Hand-over after the customer visit. They supply own-label floor care to a large retail chain, which reopens prices every January. They want a laser-navigated robot that vacuums and mops in one pass, with a docking tower that charges it and empties its dust. The chain's buyers are losing pet owners to rivals whose robots empty themselves.

Volume is 50,000 sets a year. The aim is 115 euros a set ex works, and they expect to give away about 3 % in each later year.

The robot:
- It goes under furniture with 105 mm clear, is no more than 360 mm across, and weighs at most 3.5 kg empty, because people carry it upstairs.
- It carries 200 ml of dust and 250 ml of water, and runs 120 minutes on its normal setting.
- The box will state 3,000 Pa of fan suction.
- It crosses door strips 8 mm high. It must not drive off a stair edge, forwards or backwards.
- Somebody will step on it: 60 kg through a flat plate on its top. The nose takes a 20 N knock.
- Owners clear hair from the main brush without tools.

The tower:
- It stands in a space 360 mm high, 270 mm wide and 210 mm deep, not counting the cord.
- It collects at least 1.5 litres before the owner has to act, and the owner shouldn't touch the dust.
- It plugs into 230 V household sockets with a CEE 7/17 plug, draws 680 W while emptying, and pulls 20 kPa.

It all lives indoors, on damp floors, among hair and fine dust. The set must pass EN 60335 household safety, and the laser must be class 1.

How it's made, and by whom, is open.

---

## What the numbers ask for

Three loads govern. A foot puts 60 kg, about 590 N, on the highest point of the robot. Emptying puts 20 kPa on the walls and lid round the collected dust. And a robot of about 3 kg must push itself over an 8 mm strip with only its own weight for grip.

## The emptying power stays in the tower

The robot could carry the emptying fan and blow into a passive tower. A turbine for 20 kPa weighs 920 g, which would take the robot from 3.1 to 4.0 kg, over the limit. So the tower has a 680 W universal motor, and the robot a small 25 W blower.

A disposable bag beats a tub, because a tub has to be tipped out by hand. The bag hangs on a card collar that slides up out of two rails.

## Packing the robot into 105 mm

A blower above the bin would give the shortest air path. Bin, blower and duct would then stand 68 + 26 + 21 = 115 mm high. The blower goes beside the bin instead, on the left. The battery lies low at the front under the main board, and only the scanner and its turret rise more than a few millimetres above the deck. The top is at 95 mm.

Dust and water share one bin that slides out at the rear. Two exchangeable bins would be simpler, but couldn't vacuum and mop in one pass. The dust chamber lies above the tank. It measures 78.4 × 127.6 × 22.5 mm, about 220 ml after corners and draft. Water 19 mm deep presses with 0.19 kPa, and the slit valves open at 5 kPa, so the mop stays dry until a small air pump pressurises the tank.

## Wheels that grip without lifting the body

Each 66 mm wheel sits on an arm that is also its gear case, and drops 28 mm. Each tyre carries an estimated 10 N, which has to be weighed before the spring is fixed. The spring must give less than that at the tyre, or the body rises off its stops. It pulls about 14 N on a lever 31 mm high, against 54.7 mm to the axle: 8 N, and nearly 9 with the wheel's own weight.

At a friction of 0.8 a tyre slips at 10 × 0.8 × 0.033 = 0.26 N m. The 4 W motor gives 8 mN m, times 56 about 0.45 N m before losses. At 4,800 rpm the robot does 0.3 m/s. Two sintered bushes, one on each side of the output gear, carry the wheel.

For door strips the nose slopes at 35° and the caster has a skid at 39°. With about 9 N on the caster and a friction of 0.2, the skid needs 9 × tan 50° = 11 N of push. The tyres can give 16 N. But on a square 8 mm edge a tyre itself needs a friction of tan 41° = 0.86, so at 0.8 it slips.

## One gear family for five drives

Separate bought gearmotors would be quicker to design, but the price aim favours common parts. Wheels, side brushes and roller share one pinion and one first gear; wheels and side brushes also share the second. All five motors are brushed. The side brushes come out at 41:1 and 150 rpm, the roller at 8:1 and 1,200 rpm. The roller's 12 W motor gives about 0.095 N m before losses against an allowance of 0.06; a side brush has a similar 0.096 against 0.03.

Meshing gears are acetal on nylon, since unlike plastics wear each other less.

## A roller that comes out by hand

A pull frees the guard. The roller's free end then swings down 11°, and its socket slides off a square drive. The roller's frame floats on two trunnions, and a thin silicone bellows carries the air across to the bin.

## Seeing the room and finding the tower

A time-of-flight head sees further but costs more. A triangulating head is enough for rooms. It turns at 300 rpm on one thin ball bearing, with a round belt stretched about 7 %. A run of 120 minutes is 36,000 turns, which would wear a slip ring's brushes, so two coils feed the head without contact.

The tower sends four coded infrared beams to a receiver in the bin's back. It puts 19 V on its contacts only after it has felt the robot's 10 kΩ across them.

## The tower as a column

Chamber and turbine side by side need 159 + 106 = 265 mm, and a 36 mm dirt pipe and the walls take that past 270. So the turbine hangs under the chamber and the pipe rises beside it. The tower is 322 mm high.

At 20 kPa the lid is pressed down with about 350 N, so its liner is ribbed. The mains board lies in its own closed box, out of the turbine's exhaust.

## A foot on the turret

The turret's four posts take 148 N each. Round the collar's screw holes they bear on 14.6 mm², so 10 MPa. Four pillars under the deck pass the load to the heads of the main board's screws and into the chassis. The rear pair takes 70 %, 207 N each in a section of 24.7 mm², or 8 MPa. ABS stands about 40.

## Moulds and materials

At 50,000 sets a one-minute cycle fills about 830 machine hours a year, so nearly every plastic piece is injection moulded. That asks for draft, about 0.6° on most standing walls, and for slides at grilles and ports. Several hooks are formed through windows instead, which saves slides.

Shells are ABS, and flame-retardant ABS or PP round the mains parts. Arms and the caster's body are nylon. The tower's front is infrared-passing polycarbonate. Flat gaskets are die-cut foam. Motors, cells, blower, ranger, converter, glass and bag are bought.

## Leads, assembly and service

Wheel leads leave at the arms' pivots, where they only twist. A six-pole spring connector serves the bin. The top shell's leads are long enough to be plugged in while it stands half open.

Drives, roller module, scanner and bin are built aside. The chassis takes the caster, cliff sensors, side drives, roller module and wheels, then air parts, the other sensors and main board, then bumper and top. Battery, roller, guard and side brushes go in from below, and the bin last. The tower is built up from its floor. Its turbine and bag switch are plugged in with the chamber held above it, which is awkward, but spares a service door.

## Check against the brief

The model doesn't yet have three things that this list asks for before release: the two cliff sensors behind the wheels, the shutter in the bag's card and tyres that climb a square strip.

- Robot size: met for the body, about 325 mm over the bin's latch and 95 mm high. The soft side brushes sweep 328 mm wide.
- Robot mass: met, 3.1 kg.
- Dust: not shown. There are about 220 ml up to the filters, but level dust covers the inlet port, whose top is 15 mm above the floor, from about 150 ml. How much of it fills before dust holds up the inlet flap is to be tested; if under 200 ml, the chamber must grow.
- Water: met, about 254 ml. The tank's pan is narrower than the bin above it, so with the floor between water and dust 1 mm lower it would hold only about 240 ml: over about 14,000 mm² that millimetre is worth 14 ml.
- Run time: to be tested. The pack holds 14.4 × 3.2 = 46 Wh, so the mean draw must stay under 23 W. The blower alone is rated at 25 W and the roller's motor at 12, so the normal setting must run them well below that, or the pack must grow.
- Fan suction: met as the blower's rating of 3,000 Pa. Less reaches the floor.
- Door strips: missed on a square edge by the sum above. The tyres need more grip, or about 73 mm across with longer wells and a deck about 7 mm higher, which 105 mm still allows, and then to be tested.
- Stairs: to be tested forwards, where the front sensors look 18 mm ahead of the trailing caster's roller, but only 6 mm just after reversing. At 0.3 m/s, 16 N of grip stops 3.1 kg in 9 of the 18 mm, which leaves 0.03 s to sense the edge: a slower sensor needs a lower speed. Missed backwards: there is no sensor behind the wheels, and the wheels' drop switches act late. Software has to keep reversing to floor already crossed. After reversing, the robot has to creep forwards at 0.05 m/s until its caster trails again, so 6 mm leaves 0.12 s to stop. A robot that falls downstairs can hit somebody: before release it needs two more cliff sensors behind the wheels. Their places have still to be worked out, as the blower fills the floor behind the left wheel.
- 60 kg: to be tested. Posts and pillars hold by the sums above, but the thin collar and deck that bend between them have still to be worked out; the pillars' narrow seats on the screw heads, the caster and the wheel stops need the trial. The turret's 2 mm cap isn't made for a point load; I estimate that 230 N on its middle yields it.
- 20 N on the nose: to be tested. The bumper reaches its stop after 4 mm.
- Hair: met, no tool.
- Tower size: met with the lid shut, 322 × 242 × about 185 mm over guides and cord grip. The open lid reaches about 450 mm, so under a shelf the tower is pulled out to change the bag.
- Collected dust: to be tested. The bag has about 1.7 litres of room, but must fill past its inlet to hold 1.5; if it can't, the chamber must grow into the 38 mm left above the tower. It lifts out by its card, but the card's hole has no shutter, so a little dust may fall out. For release the card needs one that closes before the bag is lifted; its form, as the lid leaves only about 30 mm above the 33 mm hole, and its cost per bag have to be worked out.
- 20 kPa at 680 W: to be tested, once the chamber's walls and the lid are calculated for it.
- EN 60335: to be tested. The ranger is bought as class 1. The plug is a CEE 7/17, as asked; it has no earth, so the tower must pass as protection class II.
- Damp, hair and fine dust: to be tested, above all at the bushes and the speaker's holes.
- Price: not costed. Parts, moulds and assembly have to be priced against 115 euros, and 3 % less in each later year. Shared gears, brushed motors, the triangulating head and hooks without slides serve it.

One more compromise: the mop cloth bears part of the weight that the wheel springs leave, so it can press harder with a full tank than with an empty one.

design.py (build123d, millimetres) builds the pieces and their assembly, and ends with product, the parts list, where each made piece names the folder of its shop programs. Its other words: bodies: what moves as one, the first standing still; joins: how the copies of a body hold; joints: a tree, each at 0 in the pose drawn; stops: copies that meet at the end of a range; couples: gears, screws, belts and cables; followers: pushed along until they touch; springs: their two ends; cables: drawn only; order: each copy with the way it comes from, and how far; show: about six seconds of the product at work; beside: lies by the product; bends: pressed aside as the other moves; limbs: a latch, tab or flap that bends as part of its piece; yearly: how many are made in a year; spec: the ratings, loads, sizes and flows of such a product; drives: what moves each axis; tools: tool points with their payload. Part 1 of 5:

FILE: design.py
"""Laser-navigated robot vacuum and mop, backed against its self-emptying tower.
The origin lies on the floor under the robot's centre. The robot drives toward -x; its left side is -y."""
import math
from functools import cache

from build123d import *


# ---------------------------------------------------------------- sizes
DRAFT = 0.6
WALL, THIN = 2.2, 1.8
LARGE, SMALL = (2.9, 2.3, 3.2, 6.0), (2.2, 1.75, 2.5, 5.0)  # thread-forming screws: thread, pilot, clearance hole, boss
SIDES = (-1, 1)  # left, right
SIDE_NAME = {-1: "left", 1: "right"}

# Robot, outside
RADIUS = 160
UNDERSIDE, FLOOR_TOP = 10, 12.8
RAMP_FROM, RAMP_TOP = 140, 18.5  # the underside rises to the rim
NOSE_RAMP_FROM, SILL_SLOPE = 135.5, math.tan(math.radians(35))  # at the front it rises to the bumper's lower edge: a sill slides under, or is felt
SEAM_Z, SHOULDER_Z, RIM_Z, RIM_BEVEL, RIM_INSIDE = 21.4, 72.5, 77.5, 155.2, 154
DECK_Z, DECK_TOP, DECK_RADIUS, SKIRT_Z = 71.8, 74, 150, 64
GLASS_RADIUS, GLASS_TOP = 149, 76
NOSE_X, NOSE_RADIUS = 3, 7  # where the shell's side walls begin behind the bumper
BAND_Z = 68.5  # lower edge of the rim above the bin
GRILLE_Z, GRILLE_PITCH, GRILLE_ROWS, GRILLE_SLOT = 31, 4, 9, 1.4
GRILLE_COLUMNS = ((15, 42), (45, 57), (59.5, 68), (70.5, 76), (78.5, 82.5))
SWITCH_X, SWITCH_Z, SWITCH_SIZE, SWITCH_BEZEL = 32, 47, (21, 13), 0.7
KEY_X, KEY_LENGTH, KEY_WIDTH, KEY_ROOT, STATUS_X = 9, 44, 15, 22.8, -7.5
KEY_BOARD, KEY_BOARD_Z = (-11, 32, -27, 27), 64
KEY_SCREWS = [(x, s * y) for x, y in ((27, 16), (-5, 22)) for s in SIDES]
SCANNER_X, TURRET_HALF, COLLAR_HALF, COLLAR_TOP, CAP_Z, HEIGHT = -64, 35, 35, 79, 90, 95
TURRET_POSTS, POST_BLEND = [(SCANNER_X + a * 18, b * 28) for a in SIDES for b in SIDES], 3
HEAD_D, HEAD_Z, HEAD_TOP, BEAM_Z = 58, 68, 91.5, 84.5
LASER_Y, CAMERA_Y = 16, -7

# Bumper
BUMPER_Z, BUMPER_END, BUMPER_WALL, BUMPER_TRAVEL = 21, -5.5, 2.4, 4
WINDOW_Z, WINDOW_HEIGHT, WINDOW_ANGLE, WINDOW_THICK = 50.5, 26, 82, 1
STRIP_Z, STRIP_TOP, STRIP_RADIUS, STRIP_ANGLE = 18, 29, 161.2, 81
FRONT_WALL, FRONT_WALL_TOP, LEDGE_RADIUS, LEDGE_TOP = 147.2, 40, 153.3, 23.6
STRIP_SCREW_RADIUS, STRIP_SCREW_ANGLES = 154.6, (-64, -24, 24, 64)
BUMPER_SPRING_Y, BUMPER_SPRING_Z, BUMPER_SPRING_X = 13, 31, (-153.5, -138.5)
VANE_Y, FORK_X, FORK_Z, FORK_SCREW = 47, -131.5, 24, (-129, 56)
EYE_ANGLES, EYE_RADIUS, EYE_Z = (-52, -27, 0, 27, 52, 76), 142, 42  # infrared sensors; the last follows walls
CATCH_X = -8  # the bumper strip's ends hook behind the chassis' ledge

# Gears: (module, teeth); levels are measured from the motor's face
PINION, FIRST, SECOND = (0.5, 12), ((0.5, 48), (0.6, 12)), ((0.6, 46), (0.8, 12))
WHEEL_GEAR, BRUSH_GEAR, IDLER, ROLLER_GEAR = (0.8, 44), (0.8, 32), (0.6, 40), (0.6, 24)
SHIFT, BACKLASH = 0.3, 0.2  # of the module; pinions are shifted out and their wheels in
LEVEL_1, LEVEL_2, LEVEL_3, CASE_DEPTH = (2.5, 4.6), (5.6, 8.5), (9.3, 13.9), 14.2
END_PLAY, PIN_D, GEAR_BORE = 0.15, 2, 2.2
SHAFT_BORE = PIN_D - 0.02  # the motors' shafts are knurled, and cut their own splines in it
PIN_FOOT, PIN_END, FRAME_PIN_FOOT, FRAME_PIN_END = 0.6, 16.7, 0.9, 11  # floors of the blind holes that trap the pins
BUSH, JOURNAL_D, HEXAGON, SQUARE = (8, 11, 5), 7.85, 6.6, 5.5
LEAD_IN = 0.4


def centres(a, b):
    return a[0] * (a[1] + b[1]) / 2


def toward(start, length, angle):
    return start[0] + length * math.cos(math.radians(angle)), start[1] + length * math.sin(math.radians(angle))


def ahead(radius, angle):
    """A point at an angle from the robot's nose, positive to its right."""
    return toward((0, 0), radius, 180 - angle)


def both(points):
    return [(x, s * y) for x, y in points for s in SIDES]


# Wheel modules
WHEEL_D, RIM_D, WHEEL_WIDTH, TRACK, TYRE_KEYS = 66, 56, 16, 234, 4
ARM_Y, PIVOT_Z, ARM_DROP = 92, 30, 30
ARM_FIRST = centres(PINION, FIRST[0])
ARM_SECOND = ARM_FIRST + centres(FIRST[1], SECOND[0])
ARM_LENGTH = ARM_SECOND + centres(SECOND[1], WHEEL_GEAR)
ARM_RISE = math.degrees(math.asin((WHEEL_D / 2 - PIVOT_Z) / ARM_LENGTH))
PIVOT_X = -ARM_LENGTH * math.cos(math.radians(ARM_RISE))
ARM_ENDS, SLEEVE_D, STUB_D = (14.5, 21), 28.6, 8
ARM_SCREWS = [(-10.6, 0), (21.5, 14.4), (21.5, -14.4), (ARM_LENGTH + 21.6, 0)]
HORN, HORN_WIDTH, HORN_THICK, PEG_D, PEG_END = 32, 7, 3.6, 4, 12
PEG_X, SPRING_Z = toward((PIVOT_X, PIVOT_Z), HORN, 90 + ARM_DROP / 2)
SPRING_Y, ANCHOR_X = 99.5, 20
ARM_WELL, WHEEL_WELL = (-70.5, 27.5, 91.5, 110.3), (-41, 35, 107.5, 126.5)
ARM_ROOF, WHEEL_ROOF = WHEEL_D / 2 + ARM_ENDS[1] + 0.05, 67.5
HOUSING_SCREWS = [(33, 97), (-12, 132), (-62, 117)]
DROP_SWITCH_X, DROP_SWITCH_Y = 2 * PIVOT_X - PEG_X + HORN_WIDTH / 2 + 5, ARM_Y - 3.2  # the horn presses it in the last 3 mm of the wheel's drop
SWITCH_PRESSED, SWITCH_SPARE = 1.5, 0.5  # how far the microswitches are pressed in, and the travel that is left
# Motors: (can, length, pilot, screw spacing, screw)
WHEEL_MOTOR, BRUSH_MOTOR, ROLLER_MOTOR, SCANNER_MOTOR = (24.4, 31, 6.4, 17, 2.5), (32, 19.5, 6.4, 16, 2), (27.7, 38, 10, 16, 2.5), (24.4, 12.5, 6.2, 17, 2)
# Springs: (wire, outside, coils, free length, fitted length)
WHEEL_SPRING = (0.8, 7.5, 40, 47, round(ANCHOR_X - PEG_X - PEG_D / 2, 2))  # drawn between peg and anchor; its hooks reach round both
BUMPER_SPRING = (0.45, 6, 7, 20, BUMPER_SPRING_X[1] - BUMPER_SPRING_X[0])

# Side brushes
BRUSH_AT, BRUSH_RADIUS, HUB_D, HUB_TOP = (-89, 93), 71, 26, 9.6
BRUSH_PHASE = {-1: 168, 1: 203}
BRUSH_SEAT = 18.2
BRUSH_BASE = BRUSH_SEAT + THIN
BRUSH_FACE = BRUSH_BASE + CASE_DEPTH
BRUSH_SECOND = toward(BRUSH_AT, centres(SECOND[1], BRUSH_GEAR), 240)
BRUSH_FIRST = toward(BRUSH_SECOND, centres(FIRST[1], SECOND[0]), 300)
BRUSH_MOTOR_WAY = 165
BRUSH_MOTOR_AT = toward(BRUSH_FIRST, ARM_FIRST, BRUSH_MOTOR_WAY)
BRUSH_SCREWS, BRUSH_COVER_SCREW = [(-77, 78), toward(BRUSH_MOTOR_AT, 10.6, 220)], (-101, 49)

# Roller
ROLLER_D, CORE_D, FRAME_PIVOT_X, FRAME_HALF, FRAME_Z, HOOD_RADIUS = 38, 20, -21.5, 75, 5.8, 21
FRAME_IDLER = ARM_FIRST + centres(FIRST[1], IDLER)
FRAME_LENGTH = FRAME_IDLER + centres(IDLER, ROLLER_GEAR)
ROLLER_Z = ROLLER_D / 2
FRAME_FALL = math.degrees(math.asin((PIVOT_Z - ROLLER_Z) / FRAME_LENGTH))
ROLLER_X = FRAME_PIVOT_X + FRAME_LENGTH * math.cos(math.radians(FRAME_FALL))
FRAME_DEPTH, FRAME_FLOAT, TRUNNION_D, TRUNNION_END = LEVEL_2[1] + 0.35, 3.1, 6, 91.2
FRAME_SCREWS = [(-10.6, 0), (23, 13.1), (43, -11)]
GEAR_CASE_ROOM = 88.6  # the floor's opening clears the screw heads, with the frame's end play
ROLLER_ENDS, CORE_WALL, OUTLET_X = (-72.4, 73), 3, 51.5
DRIVE_Y, DRIVE_TIP, ROLLER_TILT = 70.4, 67.4, 11  # the roller swings down about the waist of its socket, and slides off the square
ROW_REACH, ROW_SWEEP = 66, 3  # the rows are V-shaped: half their length, and their sweep to each side
TUFT_PITCH, TUFT_HOLE, BAND_PITCH, BAND_WIDTH = 7, 2.5, 28, 3
ROLLER_TUFTS = both([(ROW_SWEEP * (2 * y / ROW_REACH - 1), y) for y in ((k + 0.5) * TUFT_PITCH for k in range(9))])
BELLOWS_WALL, BELLOWS_FOLD, BELLOWS_PITCH, BELLOWS_SQUEEZE = 0.7, 5, 4.1, 1.4
HOOK_Y, HOOK_Z, GUARD_Z, GUARD_HALF, GUARD_RAMP = 48, 17, 3.8, 83, (-10.5, 0.8)

# Caster, battery, boards, sensors and fan
CASTER_X, CASTER_RADIUS, CASTER_ROOF, CASTER_TRAIL, CASTER_WHEEL_D, CASTER_BORE, STEM_D, STEM_TOP = -126, 17.5, 24, 6, 18, 2.96, 4, 33
CASTER_SOLE = 3.5
BATTERY_WELL, BATTERY_ROOF, BATTERY_SCREWS = (-104.5, -38, -37.3, 37.3), 31.5, both([(-71, 44.5)])
BATTERY_BAY, BATTERY_PLUG = (-44, -28, -18, 20), (-33, 10)  # room for the pack's protection board and plug
CELL_D, CELL_LENGTH = 18.4, 65  # 18650
BOARD, MAIN_BOARD, MAIN_BOARD_Z = 1.6, (-128, -38, -49, 49), 38
BOARD_SCREWS, PILLAR_Z = both([(-113, 44.5), (-43, 44.5)]), MAIN_BOARD_Z + BOARD + 2.4
CLIFF_SENSORS, CLIFF_SIZE, CLIFF_Z = both([(-138.5, 27.5), (-51, 124.5)]), (6, 14, 9), 18.5  # the front pair looks 18 ahead of the caster's roller
FLOOR_RIBS = [(-134.5, -106, 26.8, 28.2), (-112, -110.6, 18, 48), (-84, -82.6, 38, 49.5), (-62, -60.6, 38, 90), (-75.5, -13, 64, 65.4), (-37, -13, 27, 28.4), (-20, -18.6, 0, 72), (42, 43.4, 88, 138), (42, 96, 122, 123.4)]
SHELL_POSTS, POST_TOP = both([(-73, 120), (14, 140), (91, 72.5)]), 57
FAN_AT, FAN_D, FAN_Z, FAN_TOP, FAN_INLET = (65, -102), 52, 19, 45, 24
DUCT_Z, DUCT_TOP, DUCT_END, DUCT_SCREWS = 47, 68, 95, [(65, -72.4), (78, -130.5)]
SPEAKER_AT, SPEAKER_D, ANTENNA_AT = (65, 102), 28, (-12, -122)
SCANNER_BASE_Z, BEARING_Z, BELT_Z, BELT_D, DRUM_D, PULLEY_D = 60, 54, 66.2, 1.6, 53, 10
SCANNER_MOTOR_X = SCANNER_X + 44
SCANNER_SCREWS = [(SCANNER_X + a * 30, b * 30) for a in SIDES for b in SIDES]
HOOD_SCREWS, RANGER_SCREWS = both([(8, 20.5)]), both([(-2, 15)])

# Bin and tank
BIN_FRONT, BIN_SIDE, WING_X, WING_TIP, BIN_BACK = 62, 66.6, 98, 121, 144
TANK_Z, FLANGE_Z, BIN_Z, BIN_FLOOR, TRAY_Z, BIN_TOP, BIN_WALL = 8, FLOOR_TOP, 14.4, 31, 53.5, 66, 2
PORT_HALF, PORT_Z, PORT_HEIGHT, MOUTH_SIZE, MOUTH_Z, MOUTH_FLARE = 24, 39.5, 13, (57, 22), 41, 25
DUST_CHAMBER, TRAY_LEDGE = (BIN_FRONT + BIN_WALL, BIN_BACK, BIN_WALL - BIN_SIDE, BIN_SIDE - BIN_WALL), 0.8
FLAP_Z, FLAP_HALF, FLAP_X, FLAP_THICK = 50, 26.5, (BIN_FRONT + TRAY_LEDGE + 3.9, BIN_BACK + 3.6), 1.25
FLAP_SPRING, FLAP_SPRING_Y = (0.25, 2.75, 9, 0.3, 100), 22.9  # wire, mean diameter, coils, pitch, preload in degrees: 0.8 N mm, five times the flap's weight
FLAP_SPRING_LEG, FLAP_SPRING_RISE = 7, 40
FILTER, HEPA_SEAL = (78, 134, -48, 48), (-1.3, 0.7)  # the filters' well; the foam edge, measured from it
BASKET, BASKET_RIM, HATCH, HATCH_SEAT = 1.6, 4.6, 5, 8  # measured from the well too
COVER_Z, COVER_PIN, COVER_ARM, COVER_SWING, CRADLE_Y = BIN_TOP + 0.2, (148, 65), (38, 43), 100, (35.3, 37.7)
CATCH_Z, CATCH_HALF, CATCH_BEND = 58.8, 5, 6.5
RECEIVER_HALF, RECEIVER_Z = 10, (56, 61)
GROMMET_X, GROMMET_Z, GROMMET_HOLES = 113, BIN_TOP - 1.5, ((-2.4, 1.3), (0, 1.8), (2.4, 1.3))
CONTACT_Y, CONTACT_Z, CONTACT_SEAT, CONTACT_RECESS = 58, 59.5, 146.4, (49.5, 63)
FILLER_AT, FILLER_D, PUMP_AT, NIPPLE_AT, BIN_PLUG_Y = (124, 78), 15, (112, 97), (107.5, 75), 87
MOP_SLEEVE = (7, 3.5, 4.5)  # silicone tube: outside, inside, length
MOP_PEGS, DRIP_HOLES, VALVE, TAPE_X = both([(126, 63)]), both([(90, 18), (90, 48)]), (6, 3), (108, 131)
HOLDER_Z, CLOTH_THICK = 4, 5  # the cloth is thicker than its room, so the robot rests on it with the weight that the wheel springs leave

# Tower
TOWER_X, TOWER_HALF, TOWER_CORNER, TOWER_BULGE, TOWER_TOP = 235, (83, 121), 52, 223, 322
TOWER_DRAFT, TOWER_WALL, FOOT, TOWER_SEAM, SLEEVE_TOP = 0.55, 2.8, 2, 150, 319
FRONT_TOP, FRONT_END, FRONT_CORNER, FRONT_X, FRONT_SWEEP = 118, 195, 18, 170, 280
LAMP_Z, VENT_X, VENT_Z, VENT_PITCH, VENT_D, VENT_FIELD = 132, 232, 67, 4.5, 2.2, (15, 9)
GROOVE_Z, LID_INSET, LID_NARROW, LID_Z, LIFT_HALF = 311.5, 13, 3.5, 315, 21
BEACON, BEACON_X, BEACON_MIDDLE = (64, 74, 114), 177, 35  # recess: half width, from, to; the scanner finds the tower by its deep middle
BEAMS, BEACON_Z, BAFFLE_X, BAFFLE_HALF, BAFFLE_SCREWS = (-6.6, -1.4, 1.4, 6.6), 67.5, 173.2, (22, 4.1), (-25, 25)
GUIDE_Y, GUIDE_Z = (58, 84), (9, 38)
SIDE_WINDOW = (161, 189, 41, 58)
BEACON_BOARD_X, BEACON_BOARD, BEACON_SCREWS = 183, (-68, 68, 55, 115), both([(68, 47), (110, 52)])
BEACON_HOLES = [(y, z) for z, y in BEACON_SCREWS] + [(y, BEACON_Z) for y in BAFFLE_SCREWS]
FRONT_SCREWS, FRONT_FEET = both([(160.5, 44)]), both([(176, 92)])
CHANNEL, CHANNEL_ROOF = [(183.2, -29), (211, -29), (211, 48), (246, 72), (246, 105), (208, 105), (183.2, 66)], 52
CHANNEL_SCREWS, CHANNEL_LEDGE = [(197, -35.4), (217.4, 10), (252.4, 86)], 4
RISER_AT, RISER_D, INLET_Z, INLET_D = (227, 86), 36, 262, 35
TUB, TUB_CORNER, TUB_Z, SHELF_Y, SHELF_Z, COLLAR_Y = (170, 284, -95, 64), 25, 162, 53, 226, 56.3
BAG_SWITCH, BAG_SWITCH_Z = (RISER_AT[0] + 20, COLLAR_Y + 1), SHELF_Z - TOWER_WALL - 0.07  # under the collar
TOWER_POSTS, TOWER_FEET = [(194, -84), (269, -86), (272, 34), (233, 34)], [(178, -82), (288, -68), (288, 68), (176, 84)]
TURBINE_AT, TURBINE_Z, TURBINE_STEP, TURBINE_TOP, TURBINE_D = (238, -31), 63, 118, 158, (62, 96)
TURBINE_SCREWS = [toward(TURBINE_AT, 58, a) for a in (50, 130, 270)]
POWER_BOARD, POWER_BOARD_Z = (224, 300, -72, 14), 12
POWER_SCREWS = [(x, y) for x in (229, 295) for y in (-67, 9)]
BOX_Z, BOX_TOP, BOX_SCREWS = 16, 41, [(217.5, -50), (306.5, -20)]  # the power board's box
CONVERTER_AT, CONVERTER_PINS = (284, -35), [(-10.4, 22.5), (10.4, 22.5), (-10.4, -22.5), (-2.4, -22.5)]
CORD_Y, CORD_Z, CORD_D, CORD_GRIPPED, PLUG_D = 30, 14, 5.6, 5, 36.6
CLAMP_SCREWS, CLAMP_Z = [(304.5, CORD_Y + s * 6.5) for s in SIDES], CORD_Z + CORD_GRIPPED / 2
HINGE_X, HINGE_Z, LID_SWING, HINGE_SCREWS = 301, 316.8, 95, both([(292.5, 5.5)])
HINGE_RIBS, HINGE_SLOT, HINGE_TAIL = ((10.4, 13.4), (16.9, 19.9)), (288.5, 312), 15.6
LINER_SCREWS, LINER_RIBS = [(x, y) for x in (188, 266) for y in (-78, 47)], (-66, -50, -34, -11.9, 11.9, 34)
PLUNGER_COLLAR, PLUNGER_PLAY = 158, (2, 1)
CONTACT_SPRING = (0.45, 6, 11, 28, BEACON_BOARD_X - PLUNGER_COLLAR - 1.5)

# Sockets on the boards
SOCKETS = {"blower": (-43, -31.5), "switch": (-44.5, -20), "scanner motor": (-43, -9.5), "roller": (-43, 8), "battery": (-44.5, 20.5), "speaker": (-43, 32), "keys": (-55, -44), "bin": (-55, 43), "ranger": (-99, 0)}
for s in SIDES:
    SOCKETS |= {f"{SIDE_NAME[s]} {name}": (x, s * y) for name, x, y in (("wheel", -70.5, 44), ("drop", -83, 44), ("rear cliff", -93, 44), ("brush", -103, 44), ("bumper", -123, 35), ("front cliff", -123, 23), ("eyes", -123, 8.5))}
KEY_SOCKET = (11, -23.5)
POWER_SOCKETS = {"mains": (279, 6), "turbine": (254, 6), "beacon": (244, -58)}
BOX_NOTCHES = ((281, POWER_BOARD[3], CORD_D + 0.8), (254, POWER_BOARD[3], 3.6), (244, POWER_BOARD[2], 3.2))  # x, y, width
BEACON_SOCKETS = {"power": (-36, 84), "lamp": (34, 98), "bag": (48, 98)}  # (y, z)

# Sketch planes: ACROSS shows (y, z) and extrudes along x; SIDEWAYS shows (x, z) and extrudes along -y
ACROSS, SIDEWAYS = Plane.YZ, Plane.XZ
X, Y, Z = (1, 0, 0), (0, 1, 0), (0, 0, 1)
BACK, LEFT, DOWN = (-1, 0, 0), (0, -1, 0), (0, 0, -1)


# ---------------------------------------------------------------- sketches and features
def disc(d, *points):
    with BuildSketch() as sketch:
        with Locations(*(points or [(0, 0)])):
            Circle(d / 2)
    return sketch.sketch


def ring(outer, inner, *points):
    return disc(outer, *points) - disc(inner, *points)


def oblong(x0, x1, y0, y1, r=0):
    with BuildSketch() as sketch:
        with Locations(((x0 + x1) / 2, (y0 + y1) / 2)):
            RectangleRounded(abs(x1 - x0), abs(y1 - y0), r) if r else Rectangle(abs(x1 - x0), abs(y1 - y0))
    return sketch.sketch


def patch(width, height, *points, r=0):
    return Sketch([f for x, y in points for f in oblong(x - width / 2, x + width / 2, y - height / 2, y + height / 2, r).faces()])


def wider(box, by):
    return box[0] - by, box[1] + by, box[2] - by, box[3] + by


def polygon(points, r=0):
    turn = sum(a[0] * b[1] - b[0] * a[1] for a, b in zip(points, points[1:] + points[:1]))
    with BuildSketch() as sketch:
        Polygon(*(points if turn > 0 else points[::-1]), align=None)
        if r:
            fillet(sketch.vertices(), r)
    return sketch.sketch


def hexagon(across):
    return polygon([toward((0, 0), across / math.sqrt(3), a) for a in range(0, 360, 60)])


def diamond(across):
    return polygon([toward((0, 0), across / math.sqrt(2), a) for a in range(0, 360, 90)])


def hull(*circles):
    """The taut outline round (centre, radius) circles that are given anticlockwise."""
    ways = []
    for (a, r), (b, s) in zip(circles, circles[1:] + circles[:1]):
        ways.append(math.degrees(math.atan2(b[1] - a[1], b[0] - a[0]) - math.acos((r - s) / math.dist(a, b))))
    with BuildSketch() as sketch:
        with BuildLine():
            for k, (at, r) in enumerate(circles):
                start, sweep = ways[k - 1], (ways[k] - ways[k - 1]) % 360
                ThreePointArc(*(toward(at, r, start + sweep * f) for f in (0, 0.5, 1)))
                Line(toward(at, r, ways[k]), toward(*circles[(k + 1) % len(circles)], ways[k]))
        make_face()
    return sketch.sketch


def slot(a, b, width):
    return hull((a, width / 2), (b, width / 2))


def grown(outline, by):
    with BuildSketch() as sketch:
        add(outline)
        offset(amount=by)
    return sketch.sketch


def rounded(outline, r, where=lambda v: True):
    with BuildSketch() as sketch:
        add(outline)
        fillet(sketch.vertices().filter_by(where), r)
    return sketch.sketch


def together(*sketches):
    return sketches[0] + list(sketches[1:]) if len(sketches) > 1 else sketches[0]


def on_side(outline, side):
    """An outline of the right side, for either side."""
    return outline if side > 0 else Sketch([-f.mirror(Plane.XZ) if f.mirror(Plane.XZ).normal_at().Z < 0 else f.mirror(Plane.XZ) for f in outline.faces()])


def paired(outline):
    return outline + on_side(outline, -1)


def prism(outline, start, end, on=Plane.XY, draft=DRAFT):
    """The outline at start, extruded to end and narrowing by the draft."""
    way, solids = on.z_dir * (end - start), []
    for face in outline.faces():
        solid = Solid.extrude(on.offset(start) * face, way)
        if draft:
            walls = [f for f in solid.faces() if abs(f.normal_at().dot(on.z_dir)) < 1e-6]
            solid = solid.draft(walls, Plane(on.offset(start).origin, z_dir=way), draft)
        solids.append(solid)
    return Part(solids)


def straight(outline, start, end, on=Plane.XY):
    return prism(outline, start, end, on, 0)


def pad(outline, start, end, on=Plane.XY, draft=DRAFT):
    add(prism(outline, start, end, on, draft))


def pocket(outline, start, end, on=Plane.XY, draft=DRAFT):
    add(prism(outline, start, end, on, draft), mode=Mode.SUBTRACT)


def plate(outline, start, end, on=Plane.XY):
    pad(outline, start, end, on, 0)


def pierce(outline, start, end, on=Plane.XY):
    pocket(outline, start, end, on, 0)


def pilots(points, screw, mouth, end, on=Plane.XY):
    """Drafted pilot holes, which have their size half way along the screw's grip."""
    return prism(disc(screw[1] + 0.08, *points), mouth, end, on)


def bosses(points, screw, root, top, on=Plane.XY, depth=None):
    """Screw bosses from root to top, with their pilot holes."""
    pad(disc(screw[3] + abs(top - root) * 0.02, *points), root, top, on)
    add(pilots(points, screw, top, top - math.copysign(depth or abs(top - root), top - root), on), mode=Mode.SUBTRACT)


def spun(profile, at=(0, 0), r=0, corners=()):
    """A (radius, z) profile turned about an upright axis; the corners named are rounded."""
    with BuildPart() as part:
        with BuildSketch(Plane.XZ) as sketch:
            add(polygon(profile))
            if r:
                fillet(sketch.vertices().filter_by(lambda v: any(math.dist((v.X, v.Y), profile[k]) < 1e-4 for k in corners)), r)
        revolve(axis=Axis.Z)
    return Pos(*at) * part.part


def lead_ins(d, points, mouth, way):
    """Chamfers the mouths of holes that run along z, up (1) or down (-1) from there."""
    add([spun([(0, mouth), (d / 2 + LEAD_IN, mouth), (d / 2 - 0.1, mouth + way * (LEAD_IN + 0.1)), (0, mouth + way * (LEAD_IN + 0.1))], at) for at in points], mode=Mode.SUBTRACT)


def ruled(*stations, on=Plane.XY):
    """A solid through (outline, level) stations, straight from each to the next."""
    return Solid.make_loft([(on.offset(level) * outline.faces()[0]).outer_wire() for outline, level in stations], ruled=True)


def teeth(gear, shift=None):
    """An involute spur gear of 20 degrees, with a tooth on +x."""
    module, count = gear
    shift = (SHIFT if count < 17 else -SHIFT) if shift is None else shift
    pitch, pressure = module * count / 2, math.radians(20)
    base, tip, root = pitch * math.cos(pressure), pitch + module * (0.95 + shift), pitch - module * (1.25 - shift)
    involute = lambda a: math.tan(a) - a
    half = lambda r: math.degrees((math.pi / 2 + 2 * shift * math.tan(pressure) - BACKLASH / 2) / count + involute(pressure) - involute(math.acos(min(base / r, 1))))
    foot, step = max(base, root), 360 / count
    flank = [foot, foot + (tip - foot) * 0.4, tip]
    at = lambda r, angle: toward((0, 0), r, angle)
    edges = []
    for k in range(count):
        for way in (-1, 1):
            edges.append(Edge.make_three_point_arc(*(at(r, k * step + way * half(r)) for r in flank)))
            if foot > root:
                edges.append(Edge.make_line(at(root, k * step + way * half(foot)), at(foot, k * step + way * half(foot))))
        edges.append(Edge.make_line(at(tip, k * step - half(tip)), at(tip, k * step + half(tip))))
        edges.append(Edge.make_line(at(root, k * step + half(foot)), at(root, (k + 1) * step - half(foot))))
    return Sketch([Face(Wire(edges))])


# ---------------------------------------------------------------- robot body
def squircle(half):
    lens = [disc(2 * (half + 40), (SCANNER_X + a * 40, b * 40)) for a, b in ((1, 0), (-1, 0), (0, 1), (0, -1))]
    return rounded(lens[0] & lens[1] & lens[2] & lens[3], half - 13)


def key_outline(play=0):
    reach = (KEY_LENGTH - KEY_WIDTH) / 2
    return slot((KEY_X, -reach), (KEY_X, reach), KEY_WIDTH + 2 * play)


def well_outline(by=0):
    return oblong(*wider(ARM_WELL, by), 1.5 + by) + oblong(*wider(WHEEL_WELL, by), 3 + by)


def housing_ears(width):
    return together(*(slot(at, (at[0] + dx, at[1] + dy), width) for at, (dx, dy) in zip(HOUSING_SCREWS, ((-4, 0), (0, -4), (0, -5)))))


def brush_outline(by=0):
    return hull((BRUSH_AT, 15.6 + by), (BRUSH_SECOND, 16.5 + by), (BRUSH_MOTOR_AT, 13 + by), (BRUSH_FIRST, 14.7 + by))


def battery_cover_outline(by=0):
    return oblong(*wider(BATTERY_WELL, 1 + by), 3 + by) + oblong(*wider(BATTERY_BAY, 1 + by), 3 + by) + slot(*BATTERY_SCREWS, 9 + 2 * by)


def battery_plug_hole():
    return prism(patch(4.6, 13.2, BATTERY_PLUG), BATTERY_ROOF + WALL, BATTERY_ROOF)


def bay_outline(by, far=RADIUS + 10, tip=RADIUS):
    return oblong(BIN_FRONT - by, far, -BIN_SIDE - by, BIN_SIDE + by, 3 + by) + oblong(WING_X - by, far, -tip, tip)


def strip_screws():
    return [ahead(STRIP_SCREW_RADIUS, a) for a in STRIP_SCREW_ANGLES]


def saddles(side):
    """Round seats for the arm's two pivots and the roller frame's trunnion, half in the chassis and half in the wheel housing."""
    return [straight(disc(SLEEVE_D + 0.4, (PIVOT_X, PIVOT_Z)) + disc(TRUNNION_D + 0.4, (FRAME_PIVOT_X, PIVOT_Z)), -side * (ARM_Y - 5), -side * (ARM_Y + 1), SIDEWAYS),
            straight(disc(STUB_D + 0.4, (PIVOT_X, PIVOT_Z)), -side * (ARM_WELL[3] - 1), -side * (ARM_WELL[3] + 3.2), SIDEWAYS)]


def make_chassis():
    """Black dish that carries every module."""
    root, front, caster = UNDERSIDE + 1, oblong(-200, NOSE_X, -200, 200), (CASTER_X, 0)
    posts = [(both(HOUSING_SCREWS), LARGE, PIVOT_Z, 16), (BOARD_SCREWS, LARGE, MAIN_BOARD_Z, 10), (DUCT_SCREWS, LARGE, DUCT_Z, 10),
             ([ahead(EYE_RADIUS, a) for a in EYE_ANGLES], SMALL, EYE_Z, 8), (both([FORK_SCREW]), SMALL, FORK_Z, 8)]  # places, screw, top, depth of the pilot hole
    with BuildPart() as part:
        add(spun([(0, UNDERSIDE), (RADIUS - 0.12, UNDERSIDE), (RADIUS, SEAM_Z), (RADIUS - 2.6, SEAM_Z), (RADIUS - 2.7, RAMP_TOP + 1.4), (RAMP_FROM - 0.5, FLOOR_TOP), (0, FLOOR_TOP)]))
        pierce(front - disc(2 * FRONT_WALL - 2), 0, 30)
        # front wall with the ledge that the bumper rides on
        add(spun([(NOSE_RAMP_FROM - 0.5, root), (FRONT_WALL - 0.12, root), (FRONT_WALL, SEAM_Z), (LEDGE_RADIUS, SEAM_Z), (LEDGE_RADIUS, LEDGE_TOP), (FRONT_WALL, LEDGE_TOP),
                  (FRONT_WALL - 0.2, FRONT_WALL_TOP), (FRONT_WALL - 2.15, FRONT_WALL_TOP), (FRONT_WALL - 2.4, FLOOR_TOP + (FRONT_WALL - NOSE_RAMP_FROM - 1.9) * SILL_SLOPE),
                  (NOSE_RAMP_FROM - 0.5, FLOOR_TOP)]) & straight(front, 0, 50))
        pierce(together(oblong(CATCH_X, 20, -200, 200), *(slot((x - 1, y), (x + BUMPER_TRAVEL, y), 7) for x, y in strip_screws())) - disc(2 * FRONT_WALL + 0.6), SEAM_Z, LEDGE_TOP + 1)
        add([prism(paired(oblong(NOSE_X - 0.2, NOSE_X + 2.4, NOSE_RAMP_FROM - 1, RADIUS - 1.5)), root, SEAM_Z),
             # wheel wells, bin bay, battery well and caster socket
             prism(paired(well_outline(2.45)), root, PIVOT_Z),
             prism((bay_outline(3) - bay_outline(-0.2, tip=170)) & disc(2 * RADIUS - 6.4), root, DECK_Z - 0.2),
             prism(battery_cover_outline(2.2), root, FLOOR_TOP + 2),
             prism(oblong(*wider(BATTERY_WELL, WALL), 4) + oblong(*wider(BATTERY_BAY, WALL), 4), root, BATTERY_ROOF + WALL),
             prism(disc(SMALL[3], *BATTERY_SCREWS), root, FLOOR_TOP + 7),
             prism(disc(2 * CASTER_RADIUS + 6, caster), root, CASTER_ROOF + WALL),
             prism(disc(9, caster), CASTER_ROOF, STEM_TOP - 0.2)])
        add([  # seats of the side drives, fan, speaker, cliff sensors and bumper springs, and the posts
            prism(paired(brush_outline(-0.2) - brush_outline(-2.2)), root, BRUSH_SEAT),
            prism(disc(19, *both([BRUSH_AT])) + disc(8.6, *both(BRUSH_SCREWS)), root, BRUSH_SEAT),
            prism(ring(33, 28, FAN_AT), root, FAN_Z - 2),
            prism(Pos(*FAN_AT) * (oblong(-23.2, -21, -30, -20) + oblong(-1, 1.2, -30.5, -26.5)), root, FAN_Z + 6),  # a fork round the blower's outlet
            prism(ring(SPEAKER_D + 3.6, SPEAKER_D + 0.2, SPEAKER_AT), root, FLOOR_TOP + 4),
            prism(patch(CLIFF_SIZE[0] + 3.4, CLIFF_SIZE[1] + 3.4, *CLIFF_SENSORS, r=2) & disc(2 * FRONT_WALL - 1), root, CLIFF_Z + 5),
            prism(paired(oblong(-145.4, BUMPER_SPRING_X[1] + 2.4, BUMPER_SPRING_Y - 5.3, BUMPER_SPRING_Y + 5.3)), root, BUMPER_SPRING_Z + 4),
            prism(disc(11.4, *SHELL_POSTS) + paired(oblong(91, WING_X - 1, BIN_SIDE + 1, 73)), root, POST_TOP),
            # webs that tie posts to the walls beside them
            prism(together(*(Rot(0, 0, -a) * oblong(0.8 - FRONT_WALL, -EYE_RADIUS, -2.6, 2.6) for a in EYE_ANGLES)), root, FRONT_WALL_TOP),
            prism(paired(housing_ears(5.6)) - paired(well_outline(1)), root, PIVOT_Z),
            prism(paired(oblong(-45.6, -40.4, BATTERY_WELL[3] + 1, 44.5)), root, BATTERY_ROOF),
            prism(oblong(62.2, 67.8, DUCT_SCREWS[0][1], -BIN_SIDE - 1), root, DUCT_Z),
            prism(oblong(-145.6, -140, -12, 12), root, CASTER_ROOF + WALL),
            prism(paired(together(*(oblong(*rib) for rib in FLOOR_RIBS))), root, FLOOR_TOP + 2.4),
            *(prism(disc(screw[3] + (top - root) * 0.02, *points), root, top) for points, screw, top, _ in posts)])
        add([spun([(RAMP_FROM - 4.7, UNDERSIDE - 2), (RADIUS + 4.7, RAMP_TOP + 2), (RADIUS + 4.7, UNDERSIDE - 2)]),
             spun([(NOSE_RAMP_FROM - 2 / SILL_SLOPE, UNDERSIDE - 2), (FRONT_WALL + 1, UNDERSIDE + (FRONT_WALL + 1 - NOSE_RAMP_FROM) * SILL_SLOPE), (FRONT_WALL + 1, UNDERSIDE - 2)])
             & straight(oblong(-200, NOSE_X - 0.5, -200, 200), 0, 50),
             # rooms and openings
             prism(paired(brush_outline(0.3)), SEAM_Z + 1, BRUSH_SEAT), prism(disc(5.6, *both([BRUSH_COVER_SCREW])), BRUSH_BASE, BRUSH_SEAT - 2.4),
             prism(paired(well_outline(0.1)), PIVOT_Z, 5), *saddles(-1), *saddles(1),
             straight(oblong(BIN_FRONT + 0.3, 200, 5 - BIN_SIDE, BIN_SIDE - 5, 2) + oblong(WING_X + 0.3, 200, -WING_TIP - 0.25, WING_TIP + 0.25), 5, SEAM_Z + 1),
             prism(oblong(BIN_FRONT - 6, BIN_FRONT + 2, -33, 33), DECK_Z, 20),
             prism(patch(8, 39, (WING_X - 2, FAN_AT[1] + 1)), DECK_Z, DUCT_Z - 1),
             prism(patch(8, 14.4, (WING_X - 2, BIN_PLUG_Y + 4)), DECK_Z, BIN_TOP - 10),
             straight(oblong(-6, ROLLER_X + 27.5, -80, 80, 3) + oblong(GUARD_RAMP[0] - 1.8, 1, -GUARD_HALF - 0.8, GUARD_HALF + 0.8, 1) + oblong(-24, 42, FRAME_HALF - 1, GEAR_CASE_ROOM, 3), 5, FLOOR_TOP + 0.5),
             prism(battery_cover_outline(0.2), UNDERSIDE, UNDERSIDE + 2),
             prism(oblong(*wider(BATTERY_WELL, 0.2), 1) + oblong(*wider(BATTERY_BAY, 0.2), 2), UNDERSIDE, BATTERY_ROOF),
             prism(disc(2 * CASTER_RADIUS + 1.6, caster), UNDERSIDE, CASTER_ROOF),
             prism(disc(7.4, *SHELL_POSTS), UNDERSIDE, POST_TOP - WALL),
             prism(paired(oblong(-149, BUMPER_SPRING_X[1] + 0.1, BUMPER_SPRING_Y - 3.3, BUMPER_SPRING_Y + 3.3)), FRONT_WALL_TOP + 1, BUMPER_SPRING_Z - 3),
             prism(paired(oblong(-144, BUMPER_SPRING_X[1], BUMPER_SPRING_Y - 3, BUMPER_SPRING_Y + 3)), UNDERSIDE, BUMPER_SPRING_Z - 5.2),
             prism(paired(oblong(-143, -135, VANE_Y - 3, VANE_Y + 3)), FRONT_WALL_TOP + 1, LEDGE_TOP + 3)], mode=Mode.SUBTRACT)
        add([  # cores and holes
            prism(disc(3.2, *BOARD_SCREWS), UNDERSIDE, MAIN_BOARD_Z - 12), prism(disc(3.2, *DUCT_SCREWS), UNDERSIDE, DUCT_Z - 12),
            *(pilots(points, screw, top, top - depth) for points, screw, top, depth in posts),
            battery_plug_hole(),
            pilots(BATTERY_SCREWS, SMALL, UNDERSIDE, FLOOR_TOP + 5.5),
            prism(disc(STEM_D + 0.35, caster), CASTER_ROOF, STEM_TOP),
            straight(disc(LARGE[2], *SHELL_POSTS), POST_TOP - 3, POST_TOP),
            straight(disc(JOURNAL_D + 0.9, *both([BRUSH_AT])) + disc(SMALL[2], *both(BRUSH_SCREWS)), UNDERSIDE, BRUSH_SEAT),
            prism(disc(15.3, *both([BRUSH_AT])), BRUSH_SEAT, FLOOR_TOP),
            prism(disc(5, *both(BRUSH_SCREWS)), UNDERSIDE, BRUSH_SEAT - 2),
            prism(patch(CLIFF_SIZE[0] + 0.6, CLIFF_SIZE[1] + 0.6, *CLIFF_SENSORS, r=0.8), FRONT_WALL_TOP + 1, CLIFF_Z),
            prism(patch(CLIFF_SIZE[0] - 1.4, CLIFF_SIZE[1] - 2, *CLIFF_SENSORS, r=0.5), UNDERSIDE, CLIFF_Z + 0.5),
            straight(disc(2.5, SPEAKER_AT, *(toward(SPEAKER_AT, 7, a) for a in range(0, 360, 45))), 5, FLOOR_TOP + 1)], mode=Mode.SUBTRACT)
        lead_ins(15.3, both([BRUSH_AT]), BRUSH_SEAT, -1)
    return part.part


def make_battery_cover():
    with BuildPart() as part:
        plate(battery_cover_outline(), UNDERSIDE, UNDERSIDE + 2)
        pad(patch(1.2, 70, *((x, 0) for x in (-92, -71, -50))), UNDERSIDE + 2, UNDERSIDE + 2.8)
        pierce(disc(SMALL[2], *BATTERY_SCREWS), UNDERSIDE, UNDERSIDE + 2)
    return part.part


def switch_outline(by=0):
    reach = (SWITCH_SIZE[0] - SWITCH_SIZE[1]) / 2
    return slot((SWITCH_X - reach, SWITCH_Z), (SWITCH_X + reach, SWITCH_Z), SWITCH_SIZE[1] + 2 * by)


def grille(side):
    slots = []
    for row in range(GRILLE_ROWS):
        z = GRILLE_Z + row * GRILLE_PITCH
        for column, (x0, x1) in enumerate(GRILLE_COLUMNS):
            if side < 0 and column == 0 and abs(z - SWITCH_Z) < 7:
                x1 = x0 + 3
            if side < 0 and column == 1 and abs(z - SWITCH_Z) < 7:
                x0 += 1
            slots += oblong(x0, x1, z - GRILLE_SLOT / 2, z + GRILLE_SLOT / 2).faces()
    return Sketch(slots)

def make_top_shell():
    """Deck, rear rim and the two side walls with their grilles."""
    lean = (SHOULDER_Z - SEAM_Z) * math.tan(math.radians(DRAFT))
    plan = rounded(disc(2 * RADIUS) & oblong(NOSE_X, 200, -200, 200), NOSE_RADIUS)
    with BuildPart() as part:
        pad(plan, SEAM_Z, RIM_Z)
        add(spun([(RADIUS - lean + 1, SHOULDER_Z - 1.1), (RIM_BEVEL, RIM_Z), (RADIUS + 1, RIM_Z)]), mode=Mode.SUBTRACT)
        add(spun([(0, DECK_TOP), (RIM_INSIDE - 0.4, DECK_TOP), (RIM_INSIDE, RIM_Z), (0, RIM_Z)]), mode=Mode.SUBTRACT)
        pad(disc(2 * DECK_RADIUS) & oblong(-200, NOSE_X + 1.5, -200, 200), SKIRT_Z, DECK_TOP)
        pad(squircle(COLLAR_HALF), DECK_TOP, COLLAR_TOP)
        pocket(grown(plan, -2.3) + disc(2 * DECK_RADIUS - 4), SEAM_Z, DECK_Z)
        pocket(disc(2 * DECK_RADIUS + 1.1), SEAM_Z, SKIRT_Z)
        pocket(squircle(COLLAR_HALF - 2), DECK_Z, COLLAR_TOP - 2)
        pocket(oblong(WING_X - 4, 200, -WING_TIP - 0.9, WING_TIP + 0.9), SEAM_Z, BAND_Z)  # the bin's doorway
        # bosses and ribs under the deck
        bosses(SHELL_POSTS, LARGE, DECK_Z, POST_TOP)
        bosses(SCANNER_SCREWS, LARGE, DECK_Z, SCANNER_BASE_Z + 2)
        bosses(KEY_SCREWS, SMALL, DECK_Z, KEY_BOARD_Z + BOARD)
        pad(disc(7.4, *BOARD_SCREWS), DECK_Z, PILLAR_Z)  # four pillars round the turret bear a foot's weight, on the heads of the main board's screws
        pocket(disc(3.8, *BOARD_SCREWS), PILLAR_Z, DECK_Z)
        pad(paired(oblong(BIN_FRONT + 2, 140, 58, 59.3)), DECK_Z, BIN_TOP + 2.3)
        pad(paired(oblong(-125, 55, 74, 75.3)) + oblong(44, 45.3, -74.5, 74.5), DECK_Z, DECK_Z - 3)
        pierce(disc(HEAD_D + 3, (SCANNER_X, 0)) + disc(SMALL[2], *TURRET_POSTS), COLLAR_TOP - 3, COLLAR_TOP)
        pierce(key_outline(0.3) + disc(3, (STATUS_X, 0)), DECK_Z, DECK_TOP)
        add([straight(switch_outline(-SWITCH_BEZEL), 145, 165, SIDEWAYS), *(straight(grille(side), -side * 130, -side * 165, SIDEWAYS) - straight(disc(2 * DECK_RADIUS + 4), 0, 80) for side in SIDES)], mode=Mode.SUBTRACT)
    return part.part


def make_top_plate():
    with BuildPart() as part:
        add(spun([(0, DECK_TOP), (GLASS_RADIUS, DECK_TOP), (GLASS_RADIUS, GLASS_TOP - 0.8), (GLASS_RADIUS - 2, GLASS_TOP), (0, GLASS_TOP)]))
        pierce(squircle(COLLAR_HALF + 1) + key_outline(0.3), DECK_TOP, GLASS_TOP)
    return part.part


def post_blend():
    """A web on both flanks of a turret's post, which rounds the corners of the windows."""
    reach, r = 2 + POST_BLEND, POST_BLEND
    outline = oblong(-reach, reach, CAP_Z - r, HEIGHT - 1.5) - disc(2 * r, (-reach, CAP_Z - r - 0.05), (reach, CAP_Z - r - 0.05))
    return straight(outline, -2, 2, ACROSS) & prism(patch(2.5, 2 * reach - 0.8, (0, 0)), HEIGHT - 1.5, CAP_Z - r, draft=1)


def make_turret():
    blend = post_blend()
    with BuildPart() as part:
        pad(squircle(TURRET_HALF), CAP_Z, HEIGHT)
        fillet(part.edges().group_by(Axis.Z)[-1], 1.8)
        pocket(squircle(TURRET_HALF - THIN), CAP_Z, HEIGHT - 2)
        webs = [slot((x, y), (SCANNER_X + (x - SCANNER_X) * 1.1, y * 1.2), SMALL[3] - 0.2) for x, y in TURRET_POSTS]
        plate(together(*webs) & squircle(TURRET_HALF - 1), CAP_Z, HEIGHT - 2)
        add([Pos(x, y) * Rot(0, 0, math.degrees(math.atan2(y, x - SCANNER_X))) * blend for x, y in TURRET_POSTS])
        bosses(TURRET_POSTS, SMALL, HEIGHT - 2, COLLAR_TOP, depth=12)
    return part.part


def make_keys():
    """Two caps on springy arms; their sleeves are trapped on two bosses of the deck."""
    arm_z, stems, sleeves = DECK_Z - 1.6, both([(KEY_X, KEY_LENGTH / 4)]), KEY_SCREWS[:2]
    with BuildPart() as part:
        pad(key_outline() - patch(20, 1, (KEY_X, 0)), arm_z, GLASS_TOP + 0.2)
        pocket(key_outline(-1.3) - patch(20, 3.6, (KEY_X, 0)), arm_z, GLASS_TOP - 1.3)
        plate(paired(oblong(KEY_X + 6.5, 27, 5, 8)) + oblong(25, 29, -14, 14), arm_z, arm_z + 1.1)
        pad(disc(8, *sleeves), arm_z, DECK_Z)
        pad(disc(8, *sleeves), arm_z, KEY_BOARD_Z + BOARD)
        pocket(disc(SMALL[3] + 0.55, *sleeves), DECK_Z, KEY_BOARD_Z, draft=1)
        pad(disc(2.6, *stems), GLASS_TOP - 1, KEY_BOARD_Z + BOARD + 2.8)  # 0.3 over the switches
    return part.part


def band(inner, outer, z, half, flare=0):
    """A ring about the robot's axis, whose edges spread outward by a slope."""
    spread = half + (outer - inner) * flare
    return spun([(inner, z - half), (outer, z - spread), (outer, z + spread), (inner, z + half)])


def window_cut(inner, outer, by=0, flare=0):
    """The band of the bumper's window between two radii, with round ends."""
    r = WINDOW_HEIGHT / 2 + by
    angle = WINDOW_ANGLE - math.degrees(WINDOW_HEIGHT / 2 / RADIUS)
    with BuildPart() as part:
        add(band(inner - 1, outer + 1, WINDOW_Z, r, flare) & straight(polygon([(0, 0), ahead(400, -angle), (-400, 0), ahead(400, angle)]), 0, 80))
        for side in SIDES:
            plate(disc(2 * r), inner - 3, outer + 1, Plane((0, 0, WINDOW_Z), x_dir=Z, z_dir=(*ahead(1, side * angle), 0)))
        add(straight(ring(2 * outer, 2 * inner), 0, 80), mode=Mode.INTERSECT)
    return part.part


def make_bumper():
    inside = RADIUS - BUMPER_WALL
    body = straight(disc(2 * inside + 2), 0, 80)
    from_inside = lambda outline, x: add(prism(outline, x, -RADIUS, ACROSS, -DRAFT) & body)
    with BuildPart() as part:
        add(spun([(inside, BUMPER_Z), (RADIUS, BUMPER_Z), (RADIUS, SHOULDER_Z), (RIM_BEVEL - 0.2, RIM_Z), (RIM_INSIDE, RIM_Z), (RIM_INSIDE, DECK_TOP + 0.8), (inside, SHOULDER_Z - 1.4),
                  (inside, LEDGE_TOP + 2.4), (FRONT_WALL + BUMPER_TRAVEL, LEDGE_TOP + 2), (FRONT_WALL + BUMPER_TRAVEL, LEDGE_TOP + 0.25), (inside, LEDGE_TOP + 0.05)]))
        pierce(oblong(BUMPER_END, 200, -200, 200), 0, 80)
        pierce(oblong(-54, 0, -200, 200) & disc(2 * inside), BUMPER_Z, LEDGE_TOP + 2.5)
        # bosses for the strip, spring seats and switch vanes
        for x, y in strip_screws():
            plan = (disc(5.4, (x, y)) + polygon([(x, y - 2.7), (x, y + 2.7), (x - 20, y + 3), (x - 20, y - 3)])) & disc(2 * inside + 2)
            add(straight(plan, BUMPER_Z, BUMPER_Z + 10) & prism(patch(10, 17, (y, BUMPER_Z)), x + 3, x - 21, ACROSS, -1))
        seats = [(s * BUMPER_SPRING_Y, BUMPER_SPRING_Z) for s in SIDES]
        from_inside(disc(6.4, *seats), BUMPER_SPRING_X[0])
        pad(disc(BUMPER_SPRING[1] - 2 * BUMPER_SPRING[0] - 0.1, *seats), BUMPER_SPRING_X[0], BUMPER_SPRING_X[0] + 3, ACROSS, draft=3)
        from_inside(patch(1.4, 6, *((s * VANE_Y, FORK_Z + 7) for s in SIDES)), FORK_X - 2)
        add(pilots(strip_screws(), SMALL, BUMPER_Z, BUMPER_Z + 7.2), mode=Mode.SUBTRACT)
        add(window_cut(RADIUS - WINDOW_THICK - 0.05, RADIUS + 1, 0.1, 0.06), mode=Mode.SUBTRACT)
        openings = [polygon([(-200, s * 52), (-100, s * 52), ahead(100, end), ahead(200, end), (-200, s * 200)]) for s, end in ((-1, EYE_ANGLES[0] - 5), (1, EYE_ANGLES[-1] + 4))]
        add(band(inside - 1, RADIUS, WINDOW_Z - 1, 5, 0.2) & straight(together(oblong(-200, 0, -10, 10), *openings), 0, 80), mode=Mode.SUBTRACT)  # for the sensors
    return part.part


def make_bumper_window():
    with BuildPart() as part:
        add(window_cut(RADIUS - WINDOW_THICK, RADIUS))
    return part.part


def make_bumper_strip():
    inner = FRONT_WALL + BUMPER_TRAVEL + 0.3
    with BuildPart() as part:
        add(spun([(inner, STRIP_Z + 0.6), (inner + 2, STRIP_Z), (STRIP_RADIUS - 0.8, STRIP_Z), (STRIP_RADIUS + 0.1, STRIP_Z + 1), (STRIP_RADIUS, STRIP_TOP), (RADIUS + 0.12, STRIP_TOP), (RADIUS + 0.02, BUMPER_Z), (inner, BUMPER_Z)]))
        pierce(oblong(BUMPER_END, 200, -200, 200), 0, 40)
        x = ahead(RADIUS, STRIP_ANGLE)[0]
        pierce(rounded(polygon([(x - 8, STRIP_TOP + 0.01), (x - 1, STRIP_TOP + 0.01), (x + 4, BUMPER_Z), (0, BUMPER_Z), (0, 35), (x - 8, 35)]), 4, lambda v: abs(v.X - x + 1) < 0.01), -170, 170, SIDEWAYS)
        pad(paired(oblong(CATCH_X + 0.1, BUMPER_END, FRONT_WALL + 1.5, RADIUS - BUMPER_WALL - 0.6)), STRIP_Z + 0.6, LEDGE_TOP + 3)  # end hooks
        pierce(disc(SMALL[2], *strip_screws()), 0, BUMPER_Z)
        pierce(disc(4.6, *strip_screws()), 0, STRIP_Z + 1.4)
    return part.part


# ---------------------------------------------------------------- gears, on z from the motor's face
def make_pinion():
    with BuildPart() as part:
        plate(teeth(PINION), LEVEL_1[0] - 0.5, LEVEL_1[1])
        pierce(disc(SHAFT_BORE), 0, LEVEL_2[0])
    return part.part


def make_first_gear():
    with BuildPart() as part:
        plate(teeth(FIRST[0]), *LEVEL_1)
        plate(teeth(FIRST[1]), LEVEL_1[1], FRAME_DEPTH - END_PLAY)
        pierce(ring(19, 7), LEVEL_1[0], LEVEL_1[0] + 0.5)
        pierce(disc(GEAR_BORE), 0, CASE_DEPTH)
    return part.part


def make_second_gear():
    with BuildPart() as part:
        plate(teeth(SECOND[0]), *LEVEL_2)
        plate(teeth(SECOND[1]), LEVEL_2[1], CASE_DEPTH - END_PLAY)
        pierce(ring(21.5, 7), LEVEL_2[0], LEVEL_2[0] + 1)
        pierce(disc(GEAR_BORE), 0, CASE_DEPTH)
    return part.part


WHEEL_FROM = TRACK / 2 - WHEEL_WIDTH / 2 - ARM_Y  # the wheel's inner face, from the motor's
WHEEL_HUB, WHEEL_WEB = CASE_DEPTH + BUSH[2] + 0.4, WHEEL_FROM + 10


def make_wheel_gear():
    """Output gear with both journals and the hexagon that drives the wheel."""
    with BuildPart() as part:
        plate(teeth(WHEEL_GEAR), *LEVEL_3)
        pierce(ring(28, 11), LEVEL_3[0], LEVEL_3[0] + 2.4)
        plate(disc(10.5), LEVEL_3[0] - END_PLAY, CASE_DEPTH - END_PLAY)
        plate(disc(JOURNAL_D), 3.4, WHEEL_HUB)
        pad(hexagon(HEXAGON), WHEEL_HUB, WHEEL_WEB)
        pocket(disc(4.4), 3.4, WHEEL_WEB - 10)
        add(pilots([(0, 0)], LARGE, WHEEL_WEB, WHEEL_WEB - 10), mode=Mode.SUBTRACT)
    return part.part


BRUSH_SHOULDER, BRUSH_END = BRUSH_FACE - HUB_TOP, BRUSH_FACE - HUB_TOP + 3.2


def make_brush_gear():
    with BuildPart() as part:
        plate(teeth(BRUSH_GEAR), *LEVEL_3)
        pierce(ring(19, 6.5), LEVEL_3[0], LEVEL_3[0] + 2.4)
        plate(disc(10.5), LEVEL_3[1], CASE_DEPTH - END_PLAY)
        pad(disc(JOURNAL_D + 0.05), LEVEL_3[1], BRUSH_SHOULDER)
        pad(hexagon(HEXAGON), BRUSH_SHOULDER, BRUSH_END, draft=1)
        pierce(disc(GEAR_BORE), LEVEL_3[0], CASE_DEPTH + 1)
        add(pilots([(0, 0)], SMALL, BRUSH_END, CASE_DEPTH), mode=Mode.SUBTRACT)
    return part.part


def make_idler():
    with BuildPart() as part:
        plate(teeth(IDLER), *LEVEL_2)
        plate(disc(5), LEVEL_2[1], FRAME_DEPTH - END_PLAY)
        pierce(ring(18, 6), LEVEL_2[0], LEVEL_2[0] + 1)
        pierce(disc(GEAR_BORE), 0, CASE_DEPTH)
    return part.part


def make_roller_gear():
    with BuildPart() as part:
        plate(teeth(ROLLER_GEAR, SHIFT), *LEVEL_2)
        plate(disc(7), LEVEL_2[1], FRAME_DEPTH - END_PLAY)
        plate(disc(JOURNAL_D), -0.3, LEVEL_2[0])
        tip = DRIVE_TIP - FRAME_HALF
        add(ruled((diamond(SQUARE), -0.3), (diamond(SQUARE - 0.12), tip + 1), (diamond(SQUARE - 2), tip)))
        pocket(disc(3.6), FRAME_DEPTH, 0.9)
        pocket(disc(2.2), 0.9, tip + 2.5)
    return part.part


def motor_screws(motor, at=(0, 0), way=0):
    return [toward(at, motor[3] / 2, way + s * 90) for s in SIDES]


def motor_seat(motor, at=(0, 0), way=0, on=Plane.XY):
    pierce(disc(motor[2] + 0.1, at) + disc(motor[4] + 0.2, *motor_screws(motor, at, way)), 0, THIN, on)


def gear_posts(posts, on=Plane.XY, foot=PIN_FOOT):
    """Thrust bosses up to each gear, with the holes that its pin is pressed into."""
    for at, level in posts:
        pad(disc(4.8, at), THIN - 0.5, level - END_PLAY, on)
    pierce(disc(PIN_D - 0.02, *(at for at, _ in posts)), foot, CASE_DEPTH, on)


# ---------------------------------------------------------------- wheel module
def arm_outline(by=0):
    return hull(((0, 0), ARM_ENDS[0] + by), ((ARM_LENGTH, 0), ARM_ENDS[1] + by))


def horn_way(side):
    return -side * (90 + ARM_DROP / 2 - ARM_RISE)


def peg_lip(side, by=0):
    return Rot(0, 0, horn_way(side)) * oblong(HORN + PEG_D / 2 - 0.5, HORN + PEG_D / 2 + 1.3 + 2 * by, -1.2 - by, 1.2 + by)


def make_arm(side):
    """The gear case is the suspension arm: it swings on the sleeve round its motor."""
    axle, peg = (ARM_LENGTH, 0), toward((0, 0), HORN, horn_way(side))
    with BuildPart() as part:
        pad(arm_outline() + disc(5.6, ARM_SCREWS[-1]), 0, CASE_DEPTH)
        pad(slot((0, 0), peg, HORN_WIDTH), 0, HORN_THICK)
        pierce(peg_lip(side, 0.2), 0, HORN_THICK)  # a window for the mould
        pad(disc(PEG_D, peg), 0, PEG_END)
        plate(peg_lip(side), PEG_END - 1.5, PEG_END)  # keeps the spring's hook on
        pad(ring(SLEEVE_D, WHEEL_MOTOR[0] + 0.3), 0, -6)
        pocket(arm_outline(-1.9), CASE_DEPTH, THIN)
        bosses(ARM_SCREWS, SMALL, THIN - 0.5, CASE_DEPTH, depth=11)
        pad(disc(15, axle), THIN - 0.5, LEVEL_3[0] - 2 * END_PLAY)
        pierce(disc(BUSH[1] - 0.06, axle), LEVEL_3[0] - 2 * END_PLAY - BUSH[2], LEVEL_3[0])
        pocket(disc(9, axle), LEVEL_3[0], THIN)
        gear_posts([((ARM_FIRST, 0), LEVEL_1[0]), ((ARM_SECOND, 0), LEVEL_2[0])])
        motor_seat(WHEEL_MOTOR)
    return part.part


def make_arm_cover():
    axle, outside = (ARM_LENGTH, 0), CASE_DEPTH + THIN
    with BuildPart() as part:
        plate(arm_outline(-0.15) + disc(5.3, ARM_SCREWS[-1]), CASE_DEPTH, outside)
        pad(disc(4.8, (ARM_FIRST, 0)), CASE_DEPTH, FRAME_DEPTH)
        pad(disc(15, axle), outside, CASE_DEPTH + BUSH[2])
        pad(ring(11, 5), outside, outside + 1.9)
        pad(ring(STUB_D, 5), outside + 1.9, outside + 4.8)
        pad(disc(4.4, (ARM_FIRST, 0), (ARM_SECOND, 0)), outside, PIN_END + 0.7)
        pierce(disc(BUSH[1] - 0.06, axle) + disc(SMALL[2], *ARM_SCREWS), 0, 25)
        pierce(disc(PIN_D + 0.04, (ARM_FIRST, 0), (ARM_SECOND, 0)), 0, PIN_END)
    return part.part


def tyre_keys(width, high):
    """Two staggered rows, one from each face to the web: they drive the tyre and keep it from walking off."""
    row = lambda turn: Sketch([f for k in range(TYRE_KEYS) for f in (Rot(0, 0, (k + turn) * 360 / TYRE_KEYS) * oblong(RIM_D / 2 - 1, RIM_D / 2 + high, -width / 2, width / 2)).faces()])
    return [prism(row(0), WHEEL_WEB, WHEEL_FROM + WHEEL_WIDTH), prism(row(0.5), WHEEL_WEB, WHEEL_FROM)]
